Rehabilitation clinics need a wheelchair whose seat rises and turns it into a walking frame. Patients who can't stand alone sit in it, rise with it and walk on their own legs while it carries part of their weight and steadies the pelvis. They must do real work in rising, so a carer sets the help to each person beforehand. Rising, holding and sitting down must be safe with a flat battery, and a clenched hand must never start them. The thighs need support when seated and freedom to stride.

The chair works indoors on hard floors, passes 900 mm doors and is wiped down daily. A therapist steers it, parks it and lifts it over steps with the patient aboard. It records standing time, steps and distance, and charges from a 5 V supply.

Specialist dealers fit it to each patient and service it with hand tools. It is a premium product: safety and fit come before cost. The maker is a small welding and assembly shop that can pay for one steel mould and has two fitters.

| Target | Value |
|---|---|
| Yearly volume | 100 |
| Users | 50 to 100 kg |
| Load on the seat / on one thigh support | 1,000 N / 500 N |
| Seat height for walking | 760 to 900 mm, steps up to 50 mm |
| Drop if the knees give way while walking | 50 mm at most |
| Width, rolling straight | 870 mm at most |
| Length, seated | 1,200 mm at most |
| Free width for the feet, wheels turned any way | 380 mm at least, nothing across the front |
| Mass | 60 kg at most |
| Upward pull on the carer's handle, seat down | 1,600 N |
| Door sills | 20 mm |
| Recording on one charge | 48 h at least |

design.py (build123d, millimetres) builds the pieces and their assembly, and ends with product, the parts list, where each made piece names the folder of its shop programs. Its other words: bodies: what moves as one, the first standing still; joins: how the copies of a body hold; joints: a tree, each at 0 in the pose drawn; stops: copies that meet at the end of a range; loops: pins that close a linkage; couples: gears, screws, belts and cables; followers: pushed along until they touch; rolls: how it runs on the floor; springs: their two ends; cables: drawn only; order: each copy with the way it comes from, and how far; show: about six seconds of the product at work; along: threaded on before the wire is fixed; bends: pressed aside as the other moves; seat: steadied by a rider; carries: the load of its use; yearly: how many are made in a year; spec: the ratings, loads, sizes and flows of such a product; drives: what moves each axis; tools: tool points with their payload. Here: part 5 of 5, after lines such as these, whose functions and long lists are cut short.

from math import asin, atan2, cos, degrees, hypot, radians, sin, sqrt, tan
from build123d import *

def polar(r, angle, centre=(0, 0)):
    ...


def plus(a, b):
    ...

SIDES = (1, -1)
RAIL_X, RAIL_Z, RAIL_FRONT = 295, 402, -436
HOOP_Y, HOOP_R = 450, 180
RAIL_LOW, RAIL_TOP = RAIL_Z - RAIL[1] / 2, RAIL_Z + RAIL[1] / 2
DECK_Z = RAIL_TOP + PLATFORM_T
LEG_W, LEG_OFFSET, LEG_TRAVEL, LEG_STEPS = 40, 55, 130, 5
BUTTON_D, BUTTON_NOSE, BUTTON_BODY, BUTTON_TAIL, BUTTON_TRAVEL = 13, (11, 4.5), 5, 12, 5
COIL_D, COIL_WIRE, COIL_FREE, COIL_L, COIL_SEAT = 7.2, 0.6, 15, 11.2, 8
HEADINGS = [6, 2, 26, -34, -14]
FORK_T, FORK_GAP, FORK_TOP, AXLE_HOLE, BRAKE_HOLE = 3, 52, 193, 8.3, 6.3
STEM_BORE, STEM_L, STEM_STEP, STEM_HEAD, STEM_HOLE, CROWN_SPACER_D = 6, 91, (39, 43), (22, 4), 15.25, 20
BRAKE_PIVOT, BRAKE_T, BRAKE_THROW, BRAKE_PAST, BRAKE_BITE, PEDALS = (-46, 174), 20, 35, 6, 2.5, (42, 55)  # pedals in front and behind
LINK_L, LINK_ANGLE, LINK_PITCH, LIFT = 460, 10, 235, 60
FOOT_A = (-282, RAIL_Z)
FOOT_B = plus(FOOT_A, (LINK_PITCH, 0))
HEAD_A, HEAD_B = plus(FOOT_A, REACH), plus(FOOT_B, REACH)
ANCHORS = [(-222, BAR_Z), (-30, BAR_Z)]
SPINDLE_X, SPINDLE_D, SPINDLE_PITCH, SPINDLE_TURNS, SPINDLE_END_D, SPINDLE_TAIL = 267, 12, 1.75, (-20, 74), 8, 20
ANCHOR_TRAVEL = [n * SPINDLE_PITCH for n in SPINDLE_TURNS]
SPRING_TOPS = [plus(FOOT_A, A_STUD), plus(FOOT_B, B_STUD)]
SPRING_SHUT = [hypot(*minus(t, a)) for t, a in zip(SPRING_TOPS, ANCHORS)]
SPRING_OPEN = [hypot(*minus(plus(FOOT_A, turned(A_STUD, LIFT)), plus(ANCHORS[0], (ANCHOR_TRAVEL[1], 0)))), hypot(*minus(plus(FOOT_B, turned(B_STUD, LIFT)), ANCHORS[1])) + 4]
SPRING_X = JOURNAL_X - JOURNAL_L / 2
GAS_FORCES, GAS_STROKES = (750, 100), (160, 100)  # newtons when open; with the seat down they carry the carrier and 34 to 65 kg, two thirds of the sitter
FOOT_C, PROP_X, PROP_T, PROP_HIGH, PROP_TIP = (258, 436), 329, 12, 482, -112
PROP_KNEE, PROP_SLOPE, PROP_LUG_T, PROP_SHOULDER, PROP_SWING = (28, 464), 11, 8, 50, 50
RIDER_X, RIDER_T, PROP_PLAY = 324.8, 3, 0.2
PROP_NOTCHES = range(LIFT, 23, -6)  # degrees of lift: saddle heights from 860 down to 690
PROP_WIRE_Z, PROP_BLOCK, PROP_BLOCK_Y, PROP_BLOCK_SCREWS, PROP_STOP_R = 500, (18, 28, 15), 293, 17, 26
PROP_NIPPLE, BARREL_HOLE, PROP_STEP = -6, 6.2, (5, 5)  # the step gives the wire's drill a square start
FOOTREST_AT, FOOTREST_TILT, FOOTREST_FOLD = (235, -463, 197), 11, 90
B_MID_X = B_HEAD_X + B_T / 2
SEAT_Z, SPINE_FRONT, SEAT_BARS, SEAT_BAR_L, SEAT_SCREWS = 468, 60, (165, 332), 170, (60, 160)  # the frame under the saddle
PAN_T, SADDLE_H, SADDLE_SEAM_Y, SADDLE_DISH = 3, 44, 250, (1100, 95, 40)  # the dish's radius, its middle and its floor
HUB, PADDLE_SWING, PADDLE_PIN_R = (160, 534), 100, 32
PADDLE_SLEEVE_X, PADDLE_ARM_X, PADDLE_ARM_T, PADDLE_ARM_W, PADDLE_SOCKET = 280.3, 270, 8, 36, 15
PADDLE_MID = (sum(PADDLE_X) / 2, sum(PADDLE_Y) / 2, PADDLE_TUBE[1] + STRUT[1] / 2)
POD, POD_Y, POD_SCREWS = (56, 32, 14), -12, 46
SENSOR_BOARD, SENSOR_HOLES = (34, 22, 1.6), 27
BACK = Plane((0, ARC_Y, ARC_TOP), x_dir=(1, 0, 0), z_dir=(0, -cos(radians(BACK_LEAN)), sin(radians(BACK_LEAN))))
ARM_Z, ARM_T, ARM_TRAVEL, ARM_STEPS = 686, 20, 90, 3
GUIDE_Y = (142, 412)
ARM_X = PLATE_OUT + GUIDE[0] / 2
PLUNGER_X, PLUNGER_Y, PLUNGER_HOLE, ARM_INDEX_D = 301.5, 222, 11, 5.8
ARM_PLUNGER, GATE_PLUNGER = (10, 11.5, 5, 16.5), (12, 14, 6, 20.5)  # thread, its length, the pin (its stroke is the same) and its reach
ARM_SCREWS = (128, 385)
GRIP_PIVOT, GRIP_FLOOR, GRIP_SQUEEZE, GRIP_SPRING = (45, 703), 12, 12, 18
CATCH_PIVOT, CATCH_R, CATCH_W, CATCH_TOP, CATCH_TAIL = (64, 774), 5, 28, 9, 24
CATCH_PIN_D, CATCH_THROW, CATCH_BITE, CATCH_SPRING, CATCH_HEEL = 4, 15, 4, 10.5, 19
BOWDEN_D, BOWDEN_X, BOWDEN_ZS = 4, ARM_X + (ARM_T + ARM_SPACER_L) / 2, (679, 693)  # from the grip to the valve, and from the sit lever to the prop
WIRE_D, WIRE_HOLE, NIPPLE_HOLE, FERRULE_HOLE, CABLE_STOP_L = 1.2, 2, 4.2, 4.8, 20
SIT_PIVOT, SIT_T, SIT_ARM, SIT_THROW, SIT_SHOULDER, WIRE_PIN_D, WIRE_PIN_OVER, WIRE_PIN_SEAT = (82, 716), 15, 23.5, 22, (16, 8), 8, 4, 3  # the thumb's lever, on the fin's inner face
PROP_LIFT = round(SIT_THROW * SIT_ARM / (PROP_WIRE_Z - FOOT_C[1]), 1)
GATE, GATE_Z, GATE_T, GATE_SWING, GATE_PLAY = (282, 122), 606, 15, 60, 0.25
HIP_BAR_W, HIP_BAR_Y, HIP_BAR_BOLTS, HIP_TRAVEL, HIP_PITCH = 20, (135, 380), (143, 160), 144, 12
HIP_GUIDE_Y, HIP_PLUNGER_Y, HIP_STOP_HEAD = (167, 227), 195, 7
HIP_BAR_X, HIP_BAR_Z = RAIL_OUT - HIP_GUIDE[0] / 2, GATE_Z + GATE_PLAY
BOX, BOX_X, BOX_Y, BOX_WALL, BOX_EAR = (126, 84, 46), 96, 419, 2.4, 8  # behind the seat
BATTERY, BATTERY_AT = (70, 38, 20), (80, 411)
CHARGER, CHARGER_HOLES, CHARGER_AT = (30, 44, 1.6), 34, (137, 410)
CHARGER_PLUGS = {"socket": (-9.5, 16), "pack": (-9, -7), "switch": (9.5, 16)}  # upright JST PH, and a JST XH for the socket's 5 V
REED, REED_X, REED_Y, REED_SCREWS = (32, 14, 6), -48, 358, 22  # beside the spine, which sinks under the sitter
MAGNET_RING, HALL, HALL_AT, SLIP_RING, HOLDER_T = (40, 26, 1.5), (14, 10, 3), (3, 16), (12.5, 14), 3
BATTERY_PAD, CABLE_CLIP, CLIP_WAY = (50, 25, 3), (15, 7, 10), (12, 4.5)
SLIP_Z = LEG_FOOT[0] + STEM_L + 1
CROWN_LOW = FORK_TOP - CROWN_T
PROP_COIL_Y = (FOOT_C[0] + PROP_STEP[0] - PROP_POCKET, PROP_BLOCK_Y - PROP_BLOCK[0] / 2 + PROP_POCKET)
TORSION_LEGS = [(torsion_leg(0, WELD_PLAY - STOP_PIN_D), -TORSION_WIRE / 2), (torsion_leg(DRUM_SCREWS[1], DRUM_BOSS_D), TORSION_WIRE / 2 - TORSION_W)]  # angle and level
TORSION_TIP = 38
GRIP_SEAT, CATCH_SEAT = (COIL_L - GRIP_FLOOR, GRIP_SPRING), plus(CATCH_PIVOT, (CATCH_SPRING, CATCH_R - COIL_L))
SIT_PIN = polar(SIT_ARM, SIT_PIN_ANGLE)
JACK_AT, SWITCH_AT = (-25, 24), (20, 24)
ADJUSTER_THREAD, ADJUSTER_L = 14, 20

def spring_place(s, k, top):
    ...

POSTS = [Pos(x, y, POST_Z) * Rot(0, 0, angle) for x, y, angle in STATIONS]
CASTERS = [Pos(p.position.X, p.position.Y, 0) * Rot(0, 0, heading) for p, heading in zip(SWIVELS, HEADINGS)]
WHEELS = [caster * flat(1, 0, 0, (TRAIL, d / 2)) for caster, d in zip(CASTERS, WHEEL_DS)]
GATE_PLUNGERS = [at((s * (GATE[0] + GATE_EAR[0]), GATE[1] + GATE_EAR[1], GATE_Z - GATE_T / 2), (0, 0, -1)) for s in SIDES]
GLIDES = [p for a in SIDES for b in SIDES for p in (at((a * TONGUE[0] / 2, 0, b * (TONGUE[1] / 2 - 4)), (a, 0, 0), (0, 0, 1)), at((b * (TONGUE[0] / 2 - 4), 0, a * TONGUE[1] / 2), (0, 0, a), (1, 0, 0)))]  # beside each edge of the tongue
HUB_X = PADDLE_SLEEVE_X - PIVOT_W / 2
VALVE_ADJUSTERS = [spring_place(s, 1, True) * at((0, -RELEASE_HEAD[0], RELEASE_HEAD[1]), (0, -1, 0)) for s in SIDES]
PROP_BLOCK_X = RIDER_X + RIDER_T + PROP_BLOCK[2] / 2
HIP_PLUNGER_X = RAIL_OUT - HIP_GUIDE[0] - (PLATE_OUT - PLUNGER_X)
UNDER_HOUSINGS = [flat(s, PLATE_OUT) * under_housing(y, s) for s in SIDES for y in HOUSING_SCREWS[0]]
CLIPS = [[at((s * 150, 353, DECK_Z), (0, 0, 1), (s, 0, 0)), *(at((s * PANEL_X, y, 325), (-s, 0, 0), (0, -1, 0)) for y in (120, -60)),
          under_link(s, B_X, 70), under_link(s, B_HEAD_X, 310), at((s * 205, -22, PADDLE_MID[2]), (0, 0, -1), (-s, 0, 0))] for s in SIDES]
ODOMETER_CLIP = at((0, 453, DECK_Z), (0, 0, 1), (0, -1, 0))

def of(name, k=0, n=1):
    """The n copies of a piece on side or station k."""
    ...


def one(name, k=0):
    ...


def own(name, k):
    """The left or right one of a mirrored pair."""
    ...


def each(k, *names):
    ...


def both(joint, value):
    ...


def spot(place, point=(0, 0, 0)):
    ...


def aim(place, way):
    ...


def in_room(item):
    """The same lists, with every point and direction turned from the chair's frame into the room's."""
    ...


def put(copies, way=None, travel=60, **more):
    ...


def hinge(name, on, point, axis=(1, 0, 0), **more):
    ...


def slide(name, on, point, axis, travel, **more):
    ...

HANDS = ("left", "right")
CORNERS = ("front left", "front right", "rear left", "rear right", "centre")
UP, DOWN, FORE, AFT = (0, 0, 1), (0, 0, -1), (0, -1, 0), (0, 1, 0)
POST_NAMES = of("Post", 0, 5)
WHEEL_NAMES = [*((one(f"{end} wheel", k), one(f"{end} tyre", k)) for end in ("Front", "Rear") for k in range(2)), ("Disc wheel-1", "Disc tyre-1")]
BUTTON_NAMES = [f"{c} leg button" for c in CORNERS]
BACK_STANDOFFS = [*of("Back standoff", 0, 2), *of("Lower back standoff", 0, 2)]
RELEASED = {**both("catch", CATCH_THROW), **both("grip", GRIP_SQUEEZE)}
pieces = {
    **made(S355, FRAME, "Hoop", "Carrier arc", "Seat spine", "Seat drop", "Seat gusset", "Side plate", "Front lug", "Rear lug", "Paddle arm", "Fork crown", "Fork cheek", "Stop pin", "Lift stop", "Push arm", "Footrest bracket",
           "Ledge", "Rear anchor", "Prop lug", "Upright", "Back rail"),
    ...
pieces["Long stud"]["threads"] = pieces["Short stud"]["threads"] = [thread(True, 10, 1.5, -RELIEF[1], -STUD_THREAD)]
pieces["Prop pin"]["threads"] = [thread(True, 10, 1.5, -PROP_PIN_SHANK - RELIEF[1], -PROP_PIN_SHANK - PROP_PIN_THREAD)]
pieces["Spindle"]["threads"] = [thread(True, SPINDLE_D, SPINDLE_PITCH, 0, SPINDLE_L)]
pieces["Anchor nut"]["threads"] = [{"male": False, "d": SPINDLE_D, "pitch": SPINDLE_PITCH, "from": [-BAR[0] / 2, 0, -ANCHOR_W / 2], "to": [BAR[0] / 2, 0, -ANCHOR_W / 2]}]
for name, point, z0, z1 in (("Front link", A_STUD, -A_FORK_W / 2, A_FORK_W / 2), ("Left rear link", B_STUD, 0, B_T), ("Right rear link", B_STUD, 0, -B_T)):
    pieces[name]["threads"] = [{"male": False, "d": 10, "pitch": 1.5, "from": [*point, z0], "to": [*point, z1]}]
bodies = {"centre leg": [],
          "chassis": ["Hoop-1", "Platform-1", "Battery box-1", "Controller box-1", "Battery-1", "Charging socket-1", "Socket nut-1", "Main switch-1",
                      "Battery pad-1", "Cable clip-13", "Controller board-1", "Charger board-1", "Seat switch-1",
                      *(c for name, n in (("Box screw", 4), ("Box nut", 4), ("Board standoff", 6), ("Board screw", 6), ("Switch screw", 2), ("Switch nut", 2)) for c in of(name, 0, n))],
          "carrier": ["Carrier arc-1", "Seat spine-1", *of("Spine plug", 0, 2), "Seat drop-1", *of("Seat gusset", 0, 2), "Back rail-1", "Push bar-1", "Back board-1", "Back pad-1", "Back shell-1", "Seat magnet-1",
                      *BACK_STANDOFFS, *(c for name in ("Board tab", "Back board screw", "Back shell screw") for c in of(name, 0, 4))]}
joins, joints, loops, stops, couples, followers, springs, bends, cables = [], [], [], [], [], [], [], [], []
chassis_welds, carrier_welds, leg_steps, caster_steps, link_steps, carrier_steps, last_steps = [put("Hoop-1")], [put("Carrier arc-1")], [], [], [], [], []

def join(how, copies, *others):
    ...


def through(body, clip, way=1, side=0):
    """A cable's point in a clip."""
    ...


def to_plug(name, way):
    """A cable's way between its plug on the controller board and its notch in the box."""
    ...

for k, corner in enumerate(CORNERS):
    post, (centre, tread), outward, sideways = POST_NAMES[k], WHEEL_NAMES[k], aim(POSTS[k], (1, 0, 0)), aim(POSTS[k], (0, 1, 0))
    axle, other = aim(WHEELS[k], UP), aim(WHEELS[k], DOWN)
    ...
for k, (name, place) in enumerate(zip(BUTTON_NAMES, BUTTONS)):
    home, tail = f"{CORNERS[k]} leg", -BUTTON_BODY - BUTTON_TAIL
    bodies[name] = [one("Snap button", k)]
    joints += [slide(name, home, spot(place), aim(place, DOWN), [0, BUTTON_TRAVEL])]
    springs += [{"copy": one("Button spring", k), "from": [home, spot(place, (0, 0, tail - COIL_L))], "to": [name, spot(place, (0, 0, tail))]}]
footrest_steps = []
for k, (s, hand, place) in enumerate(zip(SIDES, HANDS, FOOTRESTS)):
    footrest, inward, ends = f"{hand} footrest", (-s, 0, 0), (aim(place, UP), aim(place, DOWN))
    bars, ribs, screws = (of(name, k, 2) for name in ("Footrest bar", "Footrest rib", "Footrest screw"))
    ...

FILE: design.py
# Seat and backrest frames
join("weld", "Seat drop-1", "Carrier arc-1", "Seat spine-1")
join("weld", of("Seat gusset", 0, 2), "Carrier arc-1", "Seat drop-1", "Seat spine-1")
join("weld", of("Seat bar", 0, 4), "Seat spine-1")
join("weld", of("Upright", 0, 2), "Carrier arc-1", "Back rail-1")
join("weld", of("Push arm", 0, 2), "Back rail-1")
join("weld", "Platform-1", "Hoop-1")
join("press", of("Spine plug", 0, 2), "Seat spine-1")
join("glue", "Back pad-1", "Back board-1")
BACK_FORE, BACK_AFT = aim(BACK.location, UP), aim(BACK.location, DOWN)

carrier_welds += [put("Seat drop-1", DOWN), put("Seat spine-1", DOWN), put(of("Seat gusset", 0, 2), DOWN), put(of("Seat bar", 0, 4), UP), put(of("Upright", 0, 2), UP), put("Back rail-1", UP), put([*of("Push arm", 0, 2), *of("Board tab", 0, 4)], AFT)]

# The two sides
for k, (s, hand) in enumerate(zip(SIDES, HANDS)):
    out, inward = (s, 0, 0), (-s, 0, 0)
    front, rear, rear_link = "lift" if k == 0 else "right front link", f"{hand} rear link", own("rear link", k)
    bosses, foot_bushes, head_bushes, clips, lead_clips = of("Pivot boss", k, 2), of("Foot bush", k, 4), of("Head bush", k, 4), of("Stud clip", k, 4), of("Cable clip", k, 6)
    foot_screws, foot_washers, foot_nuts, spindle_lugs, prop_washers, prop_nuts = (of(name, k, 2) for name in ("Foot screw", "Foot washer", "Foot nut", "Spindle lug", "Prop washer", "Prop nut"))
    strut, lower_bar, prop_stop = one("Strut", k), one("Lower bar", k), one("Stop pin", 2 + k)
    place = lambda x, point: [s * x, *point]

    bodies["chassis"] += [*bosses, *foot_bushes, strut, lower_bar, prop_stop, *spindle_lugs, clips[1], *lead_clips[:3], prop_washers[0], prop_nuts[0], own("side panel", k), *of("Side boss", k, 4), *of("Side screw", k, 4),
                          *each(k, "Bar plug", "Ledge", "Rear anchor", "Inner panel", "Side brace", "Rear brace", "Brace tab", "Pedestal", "Lift stop", "Prop rest", "Prop lug", "Prop boss", "Prop screw", "Nose cap", "Buffer", "Stop buffer")]
    join("weld", [*bosses, strut, *each(k, "Inner panel", "Pedestal", "Lift stop", "Prop rest", "Prop lug")], "Hoop-1")
    join("weld", [one("Prop boss", k), prop_stop], one("Prop lug", k))
    join("press", one("Bar plug", k), lower_bar)
    join("weld", [POST_NAMES[k], strut, *spindle_lugs, *each(k, "Ledge", "Rear anchor", "Inner panel")], lower_bar)
    join("weld", spindle_lugs, one("Ledge", k))
    join("weld", one("Side brace", k), strut, POST_NAMES[2 + k])
    join("weld", one("Brace tab", k), POST_NAMES[2 + k])
    join("weld", one("Rear brace", k), one("Brace tab", k), POST_NAMES[4])
    join("glue", one("Nose cap", k), "Hoop-1")
    join("glue", one("Stop buffer", k), one("Lift stop", k))
    join("glue", of("Side boss", k, 4), own("side panel", k))
    for n, boss_name in enumerate(bosses):
        join("press", foot_bushes[2 * n:2 * n + 2], boss_name)
    chassis_welds += [put([*bosses, one("Lift stop", k)], out), put(strut, DOWN),
                      {"group": f"{hand} lower bar", "steps": [put(lower_bar), put(one("Rear anchor", k), inward), put(one("Ledge", k), DOWN), put(spindle_lugs, inward)]}, put(f"@{hand} lower bar", AFT),
                      put(one("Side brace", k), out), put(one("Brace tab", k), AFT), put(one("Rear brace", k), DOWN, 120), put(one("Inner panel", k), inward), put(each(k, "Pedestal", "Prop lug"), UP), put([*each(k, "Prop rest", "Prop boss"), prop_stop], out)]

    # Weight setting: the handwheel winds the front spring's anchor along the ledge. It is set with the seat down, before the lift is freed
    anchor, spindle = f"{hand} anchor", f"{hand} handwheel"
    bodies[anchor], bodies[spindle] = [*each(k, "Anchor nut", "Anchor roller"), clips[0]], each(k, "Spindle", "Wheel shaft", "Handwheel", "Spindle pin", "Handwheel pin")
    joints += [hinge(spindle, "chassis", place(SPINDLE_X, ANCHORS[0]), FORE, range=[360 * n for n in SPINDLE_TURNS], after={"lift": 0}),
               slide(anchor, "chassis", place(SPINDLE_X, ANCHORS[0]), AFT, ANCHOR_TRAVEL)]
    couples += [{"follows": anchor, "drive": spindle, "ratio": SPINDLE_PITCH / 360, "between": each(k, "Anchor nut", "Spindle")}]
    stops += [{"joint": spindle, "at": 360 * n, "between": [one("Anchor nut", k), lug]} for n, lug in zip(SPINDLE_TURNS, spindle_lugs)]
    join("press", each(k, "Spindle pin", "Handwheel pin"), one("Wheel shaft", k))
    link_steps += [{"group": f"{hand} spindle", "steps": [put(one("Spindle", k)), put(one("Anchor nut", k), FORE, 70)]}, put(f"@{hand} spindle", UP, 40),
                   put(one("Bar plug", k), AFT, 20), put(one("Wheel shaft", k), AFT, 130), put(one("Handwheel", k), AFT, 30), put(each(k, "Spindle pin", "Handwheel pin"), DOWN, 30)]

    # Parallelogram and gas springs
    fork = [*of("Link spacer", k, 2), one("Link cheek", k), *of("Cheek screw", k, 2)]
    bodies[front] = [*each(k, "Front link", "Long stud"), *head_bushes[:2], foot_screws[0], foot_washers[0], foot_nuts[0], clips[2]]
    bodies[rear] = [rear_link, *fork, *head_bushes[2:], foot_screws[1], foot_washers[1], foot_nuts[1], *each(k, "Short stud", "Prop pin", "Pin washer", "Pin screw"), prop_washers[1], prop_nuts[1], clips[3], *lead_clips[3:5]]
    join("press", head_bushes[:2], one("Front link", k))
    join("press", head_bushes[2:], rear_link)
    for clip, base in zip(lead_clips, ("Platform-1", *[one("Inner panel", k)] * 2, rear_link, rear_link, one("Paddle pan", k))):
        join("glue", clip, base)
    if k == 0:
        joints += [hinge("lift", "chassis", place(RAIL_X, FOOT_A), range=[0, LIFT], after=RELEASED, holds_by=each(k, "Locking spring cylinder", "Locking spring rod")),
                   hinge("carrier", "lift", place(RAIL_X, HEAD_A))]
    else:
        joints += [hinge(front, "chassis", place(RAIL_X, FOOT_A))]
        loops += [{"between": [front, "carrier"], "at": place(RAIL_X, HEAD_A), "axis": [1, 0, 0]}]
    joints += [hinge(rear, "chassis", place(RAIL_X, FOOT_B))]
    loops += [{"between": [rear, "carrier"], "at": place(B_MID_X, HEAD_B), "axis": [1, 0, 0]}]
    stops += [{"joint": "lift", "at": 0, "between": each(k, "Front link", "Buffer")}, {"joint": "lift", "at": LIFT, "between": [rear_link, one("Stop buffer", k)]}]
    for n, (kind, low, high, base, link) in enumerate((("gas spring", "Gas spring rod", "Gas spring cylinder", anchor, front), ("locking spring", "Locking spring cylinder", "Locking spring rod", "chassis", rear))):
        foot, stroke, left = f"{hand} {kind} foot", f"{hand} {kind}", round(SPRING_OPEN[n] - SPRING_SHUT[n] + 0.05, 1)
        bodies[foot], bodies[stroke] = [one(low, k)], each(k, high, *["Valve adjuster"] * n)
        joints += [hinge(foot, base, place(SPRING_X, ANCHORS[n])), slide(stroke, foot, place(SPRING_X, SPRING_TOPS[n]), aim(spring_place(s, n, False), UP), [left - GAS_STROKES[n], left])]
        loops += [{"between": [stroke, link], "at": place(SPRING_X, SPRING_TOPS[n]), "axis": [1, 0, 0]}]
    link_steps += [put(foot_bushes[0::2], out), put(foot_bushes[1::2], inward), put(one("Stop buffer", k), inward), put(one("Buffer", k), UP), put(one("Nose cap", k), FORE),
                   {"group": rear, "steps": [put(rear_link), put(head_bushes[2], out), put(head_bushes[3], inward), put(one("Short stud", k), inward), put(one("Prop pin", k), out), put(prop_washers[1], inward), put(prop_nuts[1], inward),
                                             put(fork[:2], out), put(fork[2], out), put(fork[3:], out), put(lead_clips[3:5], DOWN)]},
                   put(lead_clips[0], UP), put(lead_clips[1:3], inward), put(f"@{rear}", UP, 100),
                   {"group": f"{hand} front link", "steps": [put(one("Front link", k)), put(head_bushes[0], out), put(head_bushes[1], inward), put(one("Long stud", k), inward)]}, put(f"@{hand} front link", UP, 80),
                   put(foot_screws, inward, 80), put(foot_washers, out), put(foot_nuts, out),
                   {"group": f"{hand} side panel", "steps": [put(own("side panel", k)), put(of("Side boss", k, 4), inward)]}, put(f"@{hand} side panel", out), put(of("Side screw", k, 4), inward)]
    last_steps += [put(each(k, "Head pin", "Rear head screw"), out), put(one("Pin clip", k), AFT, 20), put(one("Head washer", k), inward, 20), put(one("Head nut", k), inward, 20),
                   # the gas springs go on without load, with the carrier at full height and the anchors wound right aft
                   put(each(k, "Gas spring cylinder", "Gas spring rod"), inward, 30), put(one("Anchor roller", k), inward, 20), put(each(k, "Locking spring cylinder", "Locking spring rod"), inward, 30), put(clips, AFT, 20),
                   put(one("Valve adjuster", k), aim(VALVE_ADJUSTERS[k], UP), 20)]

    # Fall stop: rider and prop lie on the rear link's pin. While the seat rises the prop clicks from tooth to tooth, whatever the grips do
    rider, prop, sit = f"{hand} rider", f"{hand} prop", f"{hand} sit lever"
    bodies[rider] = [*each(k, "Prop rider", "Prop block", "Cable adjuster", "Prop spring"), *of("Block screw", k, 2)]
    bodies[prop] = [*each(k, "Prop", "Prop cap"), *of("Prop bush", k, 2), *of("Cap screw", k, 2)]
    joints += [hinge(rider, "chassis", place(RIDER_X, FOOT_C), (-1, 0, 0), range=[0, PROP_SWING], after={**RELEASED, "lift": LIFT}), hinge(prop, rider, place(PROP_X, FOOT_C), (-1, 0, 0), range=[0, PROP_LIFT])]
    followers += [{"joint": name, "between": each(k, piece, "Prop pin"), "toward": -1} for name, piece in ((rider, "Prop rider"), (prop, "Prop"))]
    springs += [{"copy": one("Prop spring", k), **{end: [body, place(PROP_X + PROP_T / 2, (y, PROP_WIRE_Z))] for end, body, y in zip(("to", "from"), (prop, rider), PROP_COIL_Y)}}]
    stops += [{"joint": rider, "at": PROP_SWING, "between": [one("Prop rider", k), prop_stop]}]
    join("press", of("Prop bush", k, 2), one("Prop", k))
    last_steps += [{"group": rider, "steps": [put(one("Prop rider", k)), put(one("Prop block", k), out), put(of("Block screw", k, 2), inward), put(one("Cable adjuster", k), AFT), put(one("Prop spring", k), FORE)]}, put(f"@{rider}", out),
                   {"group": prop, "steps": [put(one("Prop", k)), put(of("Prop bush", k, 2)[0], out), put(of("Prop bush", k, 2)[1], inward), put(one("Prop cap", k), out), put(of("Cap screw", k, 2), out, 40)]}, put(f"@{prop}", out),
                   put(each(k, "Prop screw", "Pin washer"), out, 80), put(one("Pin screw", k), out), put(prop_washers[0], inward, 20), put(prop_nuts[0], inward, 20)]

    # Carrier
    lugs = [*of("Front lug", k, 2), *of("Rear lug", k, 2)]
    arm_plunger, hip_plunger = ([one(name, 2 * k + n) for name in ("Plunger boss", "Plunger body", "Plunger pin")] for n in range(2))
    bodies["carrier"] += [*each(k, "Side plate", "Paddle sleeve", "Upright", "Push arm", "Push bar screw, thread lock", "Saddle pan", "Paddle screw", "Guide tube", "Elbow plate", "Elbow pad",
                                "Hip guide", "Head pin", "Pin clip", "Rear head screw", "Head washer", "Head nut", "Arc plug"), one("Stop pin", k),
                          *(own(name, k) for name in ("saddle", "housing", "inner rear cover", "inner front cover", "paddle spring")),
                          *(c for name, n in (("Front lug", 2), ("Rear lug", 2), ("Seat bar", 2), ("Seat bar plug", 2), ("Saddle nut", 4), ("Saddle screw", 4), ("Housing boss", 2), ("Housing screw", 2), ("Long standoff", 2), ("Short standoff", 2),
                                              ("Housing tab", 2), ("Housing foot screw", 2), ("Plunger boss", 2), ("Plunger body", 2), ("Inner cover screw", 4)) for c in of(name, k, n))]
    join("weld", [*each(k, "Side plate", "Paddle sleeve"), one("Stop pin", k), *lugs], "Carrier arc-1")
    join("weld", [*each(k, "Guide tube", "Elbow plate", "Hip guide"), *of("Housing tab", k, 2), arm_plunger[0], lugs[0]], one("Side plate", k))
    join("weld", hip_plunger[0], one("Hip guide", k))
    join("weld", of("Board tab", k, 2), one("Upright", k))
    join("press", one("Arc plug", k), "Carrier arc-1")
    for plug, tube in zip([*of("Seat bar plug", k, 2), one("Paddle plug", k)], [*of("Seat bar", k, 2), one("Paddle tube", k)]):
        join("press", plug, tube)
    join("press", of("Saddle nut", k, 4), one("Saddle pan", k))
    join("glue", own("saddle", k), one("Saddle pan", k))
    join("glue", one("Elbow pad", k), one("Elbow plate", k))
    join("glue", of("Housing boss", k, 2), own("housing", k))
    carrier_welds += [put([one("Paddle sleeve", k), one("Stop pin", k)], inward), put(lugs, DOWN), put(one("Side plate", k), out), put([one("Hip guide", k), arm_plunger[0]], inward), put(hip_plunger[0], inward),
                      put([one("Guide tube", k), *of("Housing tab", k, 2)], out), put(one("Elbow plate", k), UP)]

    # Hip pad
    hip, latch, bar, bar_latch = (f"{hand} {name}" for name in ("hip pad", "hip plunger", "hip bar", "bar plunger"))
    gate_screws, gate_nuts = of("Gate screw", k, 3), of("Gate nut", k, 3)
    bodies[bar], bodies[bar_latch] = [*each(k, "Hip bar", "Hip stop", "Gate lug", "Gate bush", "Index plate"), *of("Gate shim", k, 2), *gate_screws, *gate_nuts], [hip_plunger[2]]
    bodies[hip], bodies[latch] = [*each(k, "Gate", "Gate plunger body", "Hip board", "Hip screw", "Hip knob"), own("hip pad", k)], [one("Gate plunger pin", k)]
    joints += [slide(bar, "carrier", place(HIP_BAR_X, (HIP_PLUNGER_Y, HIP_BAR_Z)), FORE, [0, HIP_TRAVEL], after={bar_latch: ARM_PLUNGER[2]}, holds_by=[hip_plunger[2], one("Hip bar", k)]),
               slide(bar_latch, "carrier", place(HIP_PLUNGER_X, (HIP_PLUNGER_Y, HIP_BAR_Z)), inward, [0, ARM_PLUNGER[2]], holds_by=hip_plunger[1:]),
               hinge(hip, bar, [s * GATE[0], GATE[1], GATE_Z], (0, 0, -s), range=[0, GATE_SWING], after={latch: GATE_PLUNGER[2]}, holds_by=each(k, "Gate plunger pin", "Index plate")),
               slide(latch, hip, spot(GATE_PLUNGERS[k]), DOWN, [0, GATE_PLUNGER[2]], holds_by=each(k, "Gate plunger body", "Gate plunger pin"))]
    stops += [{"joint": bar, "at": end, "between": each(k, piece, "Hip guide")} for end, piece in ((0, "Index plate"), (HIP_TRAVEL, "Hip stop"))]
    stops += [{"joint": hip, "at": end, "between": each(k, "Gate", "Hip bar")} for end in (0, GATE_SWING)]
    join("glue", own("hip pad", k), one("Hip board", k))
    carrier_steps += [{"group": hip, "steps": [put(one("Gate", k)), put(one("Gate bush", k), UP)]},
                      {"group": bar, "steps": [put(one("Hip bar", k)), put(one("Index plate", k), UP), put(gate_screws, UP), put(f"@{hip}", DOWN), put(of("Gate shim", k, 2), DOWN), put(one("Gate lug", k), DOWN), put(gate_nuts, DOWN),
                                               put(each(k, "Gate plunger body", "Gate plunger pin"), DOWN, 30)]},
                      put(f"@{bar}", FORE, 300), put(one("Hip stop", k), UP, 20), put(hip_plunger[1:], inward)]

    # Thigh paddle
    paddle = f"{hand} paddle"
    bodies[paddle] = [*each(k, "Paddle arm", "Paddle hub", "Paddle tube", "Paddle plug", "Paddle pan", "Paddle pad", "Drum", "Sensor pod", "Paddle sensor board"), lead_clips[5],
                      *(c for name in ("Paddle bush", "Drum screw", "Sensor screw", "Pod screw") for c in of(name, k, 2))]
    joints += [hinge(paddle, "carrier", place(HUB_X, HUB), range=[0, PADDLE_SWING], after={"lift": LIFT})]  # the thighs take the paddles down bit by bit as the carrier rises
    stops += [{"joint": paddle, "at": end, "between": [one("Paddle arm", k), one("Stop pin", k)]} for end in (0, PADDLE_SWING)]
    springs += [{"copy": own("paddle spring", k), **{end: [body, place(PADDLE_ARM_X - 1 + z, polar(TORSION_TIP, angle, HUB))] for end, body, (angle, z) in zip(("from", "to"), ("carrier", paddle), TORSION_LEGS)}}]
    join("weld", each(k, "Paddle hub", "Paddle tube"), one("Paddle arm", k))
    join("weld", one("Paddle pan", k), one("Paddle tube", k))
    join("glue", one("Paddle pad", k), one("Paddle pan", k))
    join("press", of("Paddle bush", k, 2), one("Paddle hub", k))
    carrier_steps += [put(one("Arc plug", k), FORE), put(of("Seat bar plug", k, 2), out, 14),
                      {"group": f"{hand} sensor", "steps": [put(one("Sensor pod", k)), put(one("Paddle sensor board", k), UP), put(of("Sensor screw", k, 2), UP)]},
                      {"group": paddle, "steps": [put(one("Paddle arm", k)), put(one("Paddle hub", k), inward), put(one("Paddle tube", k), inward), put(one("Paddle pan", k), UP), put(one("Paddle plug", k), inward),
                                                  put(of("Paddle bush", k, 2)[0], out), put(of("Paddle bush", k, 2)[1], inward), put(f"@{hand} sensor", DOWN), put([*of("Pod screw", k, 2), lead_clips[5]], DOWN), put(one("Paddle pad", k), UP)]},
                      put(f"@{paddle}", path=[[-s * 20, 0, 0], [0, -250, 0]]), put(one("Paddle screw", k), inward, 80),
                      # the spring is hooked behind the pin; held 11 mm off the arm and turned, the drum winds it, and is then pushed home
                      put(own("paddle spring", k), inward), put(one("Drum", k), inward), put(of("Drum screw", k, 2), inward)]

    # Armrest, release grip and sit lever
    arm, lever, catch, plunger, glides = f"{hand} armrest", f"{hand} grip", f"{hand} catch", f"{hand} plunger", of("Glide strip", k, len(GLIDES))
    bodies[arm] = [*each(k, "Arm bar", "Forearm pad", "Arm stop", "Cable stop", "Grip pin", "Grip spring", "Catch pin", "Catch spring", "Sit lever screw"), *glides, own("arm cover", k), *of("Arm screw", k, 2)]
    bodies[lever], bodies[catch], bodies[sit], bodies[plunger] = [one("Grip", k)], [one("Grip catch", k)], each(k, "Sit lever", "Wire pin"), [arm_plunger[2]]
    joints += [slide(arm, "carrier", place(ARM_X, (PLUNGER_Y, ARM_Z)), FORE, [0, ARM_TRAVEL], after={plunger: ARM_PLUNGER[2]}, holds_by=[arm_plunger[2], one("Arm bar", k)]),
               slide(plunger, "carrier", place(PLUNGER_X, (PLUNGER_Y, ARM_Z)), inward, [0, ARM_PLUNGER[2]], holds_by=arm_plunger[1:]),
               hinge(sit, arm, place(ARM_X, SIT_PIVOT), (-1, 0, 0), range=[0, SIT_THROW], holds_by="hand"),  # its wire pulls the prop up by PROP_LIFT but never holds it down, so they move together without a couple
               hinge(catch, arm, place(ARM_X, CATCH_PIVOT), (-1, 0, 0), range=[0, CATCH_THROW]),
               hinge(lever, arm, place(ARM_X, GRIP_PIVOT), (-1, 0, 0), range=[0, GRIP_SQUEEZE], after={catch: CATCH_THROW})]
    stops += [{"joint": arm, "at": end, "between": each(k, "Arm stop", "Guide tube")} for end in (0, ARM_TRAVEL)]
    stops += [{"joint": name, "at": end, "between": each(k, piece, "Arm bar")} for name, piece, throw in ((lever, "Grip", GRIP_SQUEEZE), (catch, "Grip catch", CATCH_THROW), (sit, "Wire pin", SIT_THROW)) for end in (0, throw)]
    springs += [{"copy": one("Grip spring", k), "from": [arm, place(ARM_X, plus(GRIP_PIVOT, GRIP_SEAT))], "to": [lever, place(ARM_X, plus(GRIP_PIVOT, (-GRIP_FLOOR, GRIP_SPRING)))]},
                {"copy": one("Catch spring", k), "from": [arm, place(ARM_X, CATCH_SEAT)], "to": [catch, place(ARM_X, plus(CATCH_SEAT, (0, COIL_L)))]}]
    join("press", each(k, "Grip pin", "Catch pin"), one("Arm bar", k))
    join("press", one("Wire pin", k), one("Sit lever", k))
    join("glue", glides, one("Arm bar", k))
    join("glue", one("Forearm pad", k), own("arm cover", k))
    carrier_steps += [{"group": sit, "steps": [put(one("Sit lever", k)), put(one("Wire pin", k), out)]},
                      {"group": arm, "steps": [put(one("Arm bar", k)), put(glides, AFT, 270), put(f"@{sit}", inward), put(one("Sit lever screw", k), inward), put(one("Grip spring", k), FORE), put(one("Grip", k), FORE), put(one("Grip pin", k), out),
                                               put(one("Catch spring", k), UP), put(one("Grip catch", k), UP), put(one("Catch pin", k), out)]}, put(f"@{arm}", FORE, 320),
                      put(arm_plunger[1:], inward), put(each(k, "Arm stop", "Cable stop"), out),
                      {"group": f"{hand} arm cover", "steps": [put(own("arm cover", k)), put(one("Forearm pad", k), UP)]}, put(f"@{hand} arm cover", out), put(of("Arm screw", k, 2), out), put(one("Elbow pad", k), UP),
                      {"group": f"{hand} housing", "steps": [put(own("housing", k)), put(of("Housing boss", k, 2), inward)]}, put(f"@{hand} housing", out), put(of("Housing screw", k, 2), inward, 20),
                      put(of("Housing foot screw", k, 2), aim(UNDER_HOUSINGS[2 * k], UP), 15),
                      put([*of("Long standoff", k, 2), *of("Short standoff", k, 2)], inward), put([own("inner rear cover", k), own("inner front cover", k)], inward, 80), put(of("Inner cover screw", k, 4), inward, 20),
                      {"group": f"{hand} hip cushion", "steps": [put(one("Hip board", k)), put(own("hip pad", k), inward)]}, put(f"@{hand} hip cushion", inward), put(each(k, "Hip screw", "Hip knob"), out, 22),
                      {"group": f"{hand} saddle", "steps": [put(one("Saddle pan", k)), put(of("Saddle nut", k, 4), UP), put(own("saddle", k), UP)]}, put(f"@{hand} saddle", path=[[0, 0, 40], [-s * 60, 0, 60], [0, 0, 300]]),
                      put(of("Saddle screw", k, 4), DOWN)]

    # Two lined Bowden cables run from grip and sit lever, round a loop under the backrest that pays out as the armrest is drawn forward, and down the rear link
    on_deck, *on_panel, on_link, at_head, on_pan = CLIPS[k]
    sheaths, nipples = [], [[body, place(BOWDEN_X, (y, z)), AFT] for body, y, z in zip((lever, sit), (GRIP_PIVOT[0], SIT_PIVOT[0] + SIT_PIN[0]), BOWDEN_ZS)]
    for n, z in enumerate(BOWDEN_ZS):
        outer = 5 * n
        sheaths += [[[arm, place(BOWDEN_X, (ARM_SCREWS[0] + 1, z)), AFT], [arm, place(BOWDEN_X, (GUIDE_Y[1], z)), AFT], ["carrier", place(322, (463 + outer, 622)), [-0.4 * s, 0, -0.9]], ["carrier", place(240, (440 + outer, 562)), [-s, 0, -0.1]],
                     ["carrier", place(140, (440 + outer, 560)), inward], ["carrier", place(100, (445 + outer, 520)), DOWN], ["carrier", place(140, (448 + outer, 481)), out],
                     [rear, place(208 + outer, (425, 462 + outer)), [0.5 * s, -0.85, -0.1]], through(rear, at_head, -1, BOWDEN_D * (n - 1) * s)]]
    # the grip's cable hangs in a loop before the valve, which pays out as the locking spring swings against the link
    to_valve = [[rear, place(225, (270, 360)), [0.15 * s, -1, -0.3]], [f"{hand} locking spring", spot(VALVE_ADJUSTERS[k], (0, 0, ADJUSTER_L)), aim(VALVE_ADJUSTERS[k], DOWN)]]
    adjuster_end = PROP_BLOCK_Y + PROP_BLOCK[0] / 2 + ADJUSTER_L
    to_prop = [[rear, place(267, (268, 440)), [0.2 * s, -1, -0.15]], through(rear, on_link, -1, -2 * s), [rear, place(268, (70, 414)), FORE], [rear, place(256, (20, 417)), [-0.1 * s, -1, 0.2]], [rear, place(255, (-25, 426)), FORE],
               ["chassis", place(275, (-110, 375)), [0.2 * s, 0, -1]], *(through("chassis", clip, -1, 2 * s) for clip in on_panel[::-1]),
               ["chassis", place(292, (228, 362)), [0.5 * s, 0.8, 0.2]], ["chassis", place(322, (290, 396)), [0, 0.9, 0.4]], [rider, place(318, (358, 466)), UP], [rider, place(PROP_BLOCK_X, (adjuster_end, PROP_WIRE_Z)), FORE]]
    in_prop = [[rider, place(PROP_BLOCK_X, (PROP_COIL_Y[1], PROP_WIRE_Z)), FORE], [prop, place(PROP_X + PROP_T / 2, (FOOT_C[0] + PROP_NIPPLE, PROP_WIRE_Z)), FORE]]
    cables += [{"d": BOWDEN_D, "finish": "black rubber", "through": sheath + end} for sheath, end in zip(sheaths, (to_valve, to_prop))]
    cables += [{"d": WIRE_D, "finish": "steel", "through": wire} for wire in ([nipples[0], sheaths[0][0]], [nipples[1], *sheaths[1], *to_prop, *in_prop])]

    # The paddle's lead passes round each pivot on the side that slackens
    cables += [{"d": 3.5, "finish": "black rubber", "through": [
        *to_plug(hand, FORE), *([["chassis", [-60, 341, DECK_Z + 2], out]] if s > 0 else []), through("chassis", on_deck),
        ["chassis", place(245, (300, 400)), [0.4 * s, -0.8, -0.45]], *(through("chassis", clip, 1, -2 * s) for clip in on_panel), ["chassis", place(280, (-105, 375)), [-0.2 * s, 0, 1]],
        [rear, place(260, (-25, 426)), AFT], [rear, place(261, (20, 417)), [0.1 * s, 1, -0.2]], [rear, place(273, (70, 414)), AFT], through(rear, on_link, 1, 2 * s), [rear, place(272, (268, 446)), [-0.2 * s, 1, 0.15]],
        through(rear, at_head, 1, BOWDEN_D * s), [rear, place(250, (428, 482)), [0.4 * s, 0, 0.9]], ["carrier", place(256, (385, 512)), FORE], ["carrier", place(244, (215, 488)), [0, -1, -0.3]],
        [paddle, place(240, (70, 450)), [0, -1, -0.1]], [paddle, place(234, (10, 447)), FORE], through(paddle, on_pan),
        [paddle, place(162, (POD_Y - 32, 466)), inward], [paddle, place(PADDLE_MID[0], (POD_Y - SENSOR_BOARD[1] / 2, PADDLE_MID[2] - 3.4)), AFT]]}]

# Electronics
CLINCH_NUTS = [*of("Box nut", 0, 4), *of("Switch nut", 0, 2)]
bodies["centre leg"] += ["Slip ring holder-1", "Holder screw-1", "Slip ring stator-1"]
bodies["centre swivel"] += ["Slip ring rotor-1", "Odometer sensor-1"]
bodies["centre wheel"] += ["Odometer ring-1"]
join("press", [*of("Board standoff", 0, 6), *CLINCH_NUTS], "Platform-1")
join("glue", "Battery pad-1", "Platform-1", "Battery-1")  # the pad's two halves pull apart to change the pack
join("glue", "Cable clip-13", "Platform-1")
join("snap", "Main switch-1", "Battery box-1")
join("glue", "Seat magnet-1", "Seat gusset-2")
join("glue", "Odometer ring-1", "Disc wheel-1")
join("glue", "Odometer sensor-1", "Fork cheek-9")
join("glue", "Slip ring stator-1", "Slip ring holder-1")
join("glue", "Slip ring rotor-1", "Stem-5")  # with silicone, which peels
electric_steps = [put([*of("Board standoff", 0, 6), *CLINCH_NUTS], DOWN, 30), put(["Controller board-1", "Charger board-1"], UP), put(of("Board screw", 0, 6), UP),
                  put(["Battery pad-1", "Seat switch-1", "Cable clip-13"], UP), put("Battery-1", UP), put(of("Switch screw", 0, 2), UP),
                  {"group": "battery box", "steps": [put("Battery box-1"), put(["Charging socket-1", "Main switch-1"], AFT), put("Socket nut-1", FORE, 20)]}, put("@battery box", UP), put("Controller box-1", UP),
                  put(of("Box screw", 0, 4), UP), put(["Slip ring stator-1", "Slip ring rotor-1"], UP, 180), put("Slip ring holder-1", UP, 180), put("Holder screw-1", AFT, 15)]
back_steps = [put("Spine plug-1", FORE, 14), put("Spine plug-2", AFT, 14), put("Seat magnet-1", (-1, 0, 0), 20), put("Back board-1", BACK_AFT), put(of("Back board screw", 0, 4), BACK_FORE), put(BACK_STANDOFFS, BACK_AFT), put("Back shell-1", BACK_AFT, 90),
              put(of("Back shell screw", 0, 4), BACK_AFT, 15), put("Push bar-1", UP), put("Push bar screw, thread lock-1", (1, 0, 0), 25), put("Push bar screw, thread lock-2", (-1, 0, 0), 25), put("Back pad-1", BACK_FORE, 90)]

# Charging: socket 5 V -> charger board, 0.5 A -> pack (three cores, one for its thermistor).
# Supply: pack 3.6 V, 0.5 A at the radio's peak -> charger board, fuse 1 A -> main switch -> J1 of the controller, fuse, regulator -> 3.3 V rail.
# 3.3 V rail: controller and its inertial unit; J2 and J3 the left and right paddle boards (1 mA each, four cores along the rear links);
# J4 the odometer (5 mA, three cores through the slip ring); J5 the seat switch (two cores in a plug of three ways). No motor and no drive: gas springs assist, the lift is locked unless both catches are pressed and both grips squeezed, and it sinks past a tooth only with both sit levers drawn back too.
FRONT_WALL = BOX_Y - BOX[1] / 2
CURL = [["centre leg", spot(POSTS[4], (*polar(10, 90 * n, (LEG_OFFSET - 6, 0)), 120 + 2 * n)), aim(POSTS[4], (*polar(1, 90 * n + 90), 0.13 if 0 < n < 12 else 0.6))] for n in range(13)]  # a spiral lead, that pays out as the leg is let down
TO_CHARGER = {name: ["chassis", [*plus(CHARGER_AT, p), DECK_Z + 18], DOWN] for name, p in CHARGER_PLUGS.items()}
cables += [
    {"d": 3, "finish": "black rubber", "through": [["chassis", [BOX_X + JACK_AT[0], BOX_Y + BOX[1] / 2 - 13, DECK_Z + JACK_AT[1]], FORE], ["chassis", [BOX_X + 8, BOX_Y + 7, DECK_Z + 34], (1, 0, 0)], TO_CHARGER["socket"]]},
    {"d": 3, "finish": "black rubber", "through": [["chassis", [BOX_X + SWITCH_AT[0] + 3, BOX_Y + BOX[1] / 2 - 17, DECK_Z + SWITCH_AT[1]], FORE], ["chassis", [CHARGER_AT[0] - 3, BOX_Y + 10, DECK_Z + 36], (1, 0, 0)], TO_CHARGER["switch"]]},
    {"d": 3, "finish": "black rubber", "through": [["chassis", [BOX_X, BATTERY_AT[1] - 8, DECK_Z + BATTERY_PAD[2] + BATTERY[2]], UP], ["chassis", [BOX_X + 16, BATTERY_AT[1] - 8, DECK_Z + 37], (1, 0, 0)], TO_CHARGER["pack"]]},
    {"d": 3, "finish": "black rubber", "through": [["chassis", [BOX_X + SWITCH_AT[0] - 3, BOX_Y + BOX[1] / 2 - 17, DECK_Z + SWITCH_AT[1] + 1], FORE], ["chassis", [BOX_X - 8, BOX_Y - 22, DECK_Z + 28], FORE],
                                                   ["chassis", [BOX_X - 4, FRONT_WALL + 9, DECK_Z + 15], DOWN], ["chassis", [BOX_X, FRONT_WALL, DECK_Z + 3], FORE], ["chassis", [60, FRONT_WALL - 14, DECK_Z + 2], (-1, 0, 0)], ["chassis", [0, FRONT_WALL - 6, DECK_Z + 2], (-1, 0, 0)],
                                                   ["chassis", [-50, FRONT_WALL - 13, DECK_Z + 11], (-1, 0, 0)], *to_plug("supply", AFT)]},
    {"d": 2.5, "finish": "black rubber", "through": [["chassis", [REED_X - REED[0] / 2, REED_Y, DECK_Z + 3], (-1, 0, 0)], *to_plug("seat", AFT)]},
    {"d": 2.5, "finish": "black rubber", "through": [["centre leg", spot(POSTS[4], (LEG_OFFSET, 0, SLIP_Z + SLIP_RING[1])), UP], *CURL, ["centre leg", spot(POSTS[4], (43, 0, 161)), [0, -0.4, 0.9]], ["centre leg", spot(POSTS[4], (25, 0, 179)), FORE],
                                                     ["chassis", [0, HOOP_Y + 20, RAIL_TOP - 8], UP], through("chassis", ODOMETER_CLIP), ["chassis", [-8, 420, DECK_Z + 3], FORE], ["chassis", [-22, FRONT_WALL - 10, DECK_Z + 2], FORE],
                                                     *(["chassis", [REED_X + s * REED[0] / 4, REED_Y - 11, DECK_Z + 3], (-1, 0, 0)] for s in SIDES), *to_plug("odometer", AFT)]},
    {"d": 2, "finish": "black rubber", "through": [["centre swivel", spot(POSTS[4], (LEG_OFFSET, 0, SLIP_Z - 7)), DOWN], ["centre swivel", spot(CASTERS[4], (0, 0, CROWN_LOW - STEM_HEAD[1])), DOWN],
                                                   ["centre swivel", spot(CASTERS[4], (23.5, -2, 165)), DOWN], ["centre swivel", spot(WHEELS[4], (HALL_AT[0], HALL_AT[1] + HALL[1] / 2, FORK_GAP / 2 - HALL[2] / 2)), DOWN]]},
]

WALKING_LIFT, WALKING_LEGS, BRAKED = PROP_NOTCHES[3], LEG_TRAVEL / LEG_STEPS, [f"{c} brake" for c in CORNERS[:4]]  # the saddle at 820
GAIT = [{"left paddle": 60, "right paddle": 95}, {"left paddle": 95, "right paddle": 60}]

product = {
    "name": "Exoskeleton rehabilitation wheelchair",
    "yearly": 100,
    "pieces": pieces, "bodies": bodies, "joins": joins, "stops": stops, "followers": followers, "bends": bends,
    "joints": in_room(joints), "loops": in_room(loops), "couples": couples, "springs": in_room(springs), "cables": in_room(cables),
    "rolls": {"along": in_room(FORE), "wheels": [[f"{corner} wheel", names[1]] for corner, names in zip(CORNERS, WHEEL_NAMES)]},
    "order": in_room([*chassis_welds, put("Platform-1", UP), *leg_steps, *caster_steps, *electric_steps, *link_steps, *footrest_steps,
                      {"group": "carrier", "steps": [*carrier_welds, *carrier_steps, *back_steps]}, put("@carrier", UP, 200), *last_steps]),
    "show": [{"move": {**{f"{c} swivel": -h for c, h in zip(CORNERS, HEADINGS)}, **both("plunger", ARM_PLUNGER[2]), **both("bar plunger", ARM_PLUNGER[2]), **dict.fromkeys(BUTTON_NAMES, BUTTON_TRAVEL), **both("footrest", FOOTREST_FOLD)}, "seconds": 0.4},
             {"move": {**both("armrest", ARM_TRAVEL), **both("hip bar", HIP_TRAVEL), **both("handwheel", 1800), "lift": 0, "height": WALKING_LEGS, **{f"{c} leg": WALKING_LEGS for c in CORNERS[:4]}}, "seconds": 0.8},
             {"move": {**both("plunger", 0), **both("bar plunger", 0), **dict.fromkeys(BUTTON_NAMES, 0), **dict.fromkeys(BRAKED, BRAKE_THROW), **both("catch", CATCH_THROW), **both("footrest", 0)}, "seconds": 0.4},
             {"move": {**RELEASED, **both("hip plunger", GATE_PLUNGER[2])}, "seconds": 0.2},
             {"move": {"lift": WALKING_LIFT}, "seconds": 1.3},
             {"move": {**both("grip", 0), **both("paddle", 80), **both("hip pad", GATE_SWING), **dict.fromkeys(BRAKED, 0)}, "seconds": 0.5},
             *({"move": {**GAIT[n % 2], **both("catch", 0), **both("hip plunger", 0), "roll": 200 * (n + 1)}, "seconds": 0.6} for n in range(3)),
             {"move": {**dict.fromkeys(BRAKED, BRAKE_THROW), **both("catch", CATCH_THROW), **both("hip plunger", GATE_PLUNGER[2])}, "seconds": 0.2},
             {"move": {**RELEASED, **both("sit lever", SIT_THROW), **both("prop", PROP_LIFT), **both("hip pad", 0), **both("paddle", 0)}, "seconds": 0.4},
             {"move": {"lift": 0}, "seconds": 1}],
    "drives": [],  # no motor: the sitter's legs move the lift and the wheels, and the gas springs only take part of the weight
    "tools": [{"on": "Left saddle-1", "at": in_room([30, 200, SEAT_Z + SADDLE_H]), "payload_kg": 100}],
    "carries": [{"on": ["Left saddle-1", "Right saddle-1"], "newtons": 1000}],
    "seat": "Left saddle-1",
    "spec": {"grams": 47000, "volts": 3.6, "watts": 0.4, "run_hours": 48,
             "loads": [{"on": "Paddle pad-1", "newtons": 500, "way": list(DOWN)}]},
}
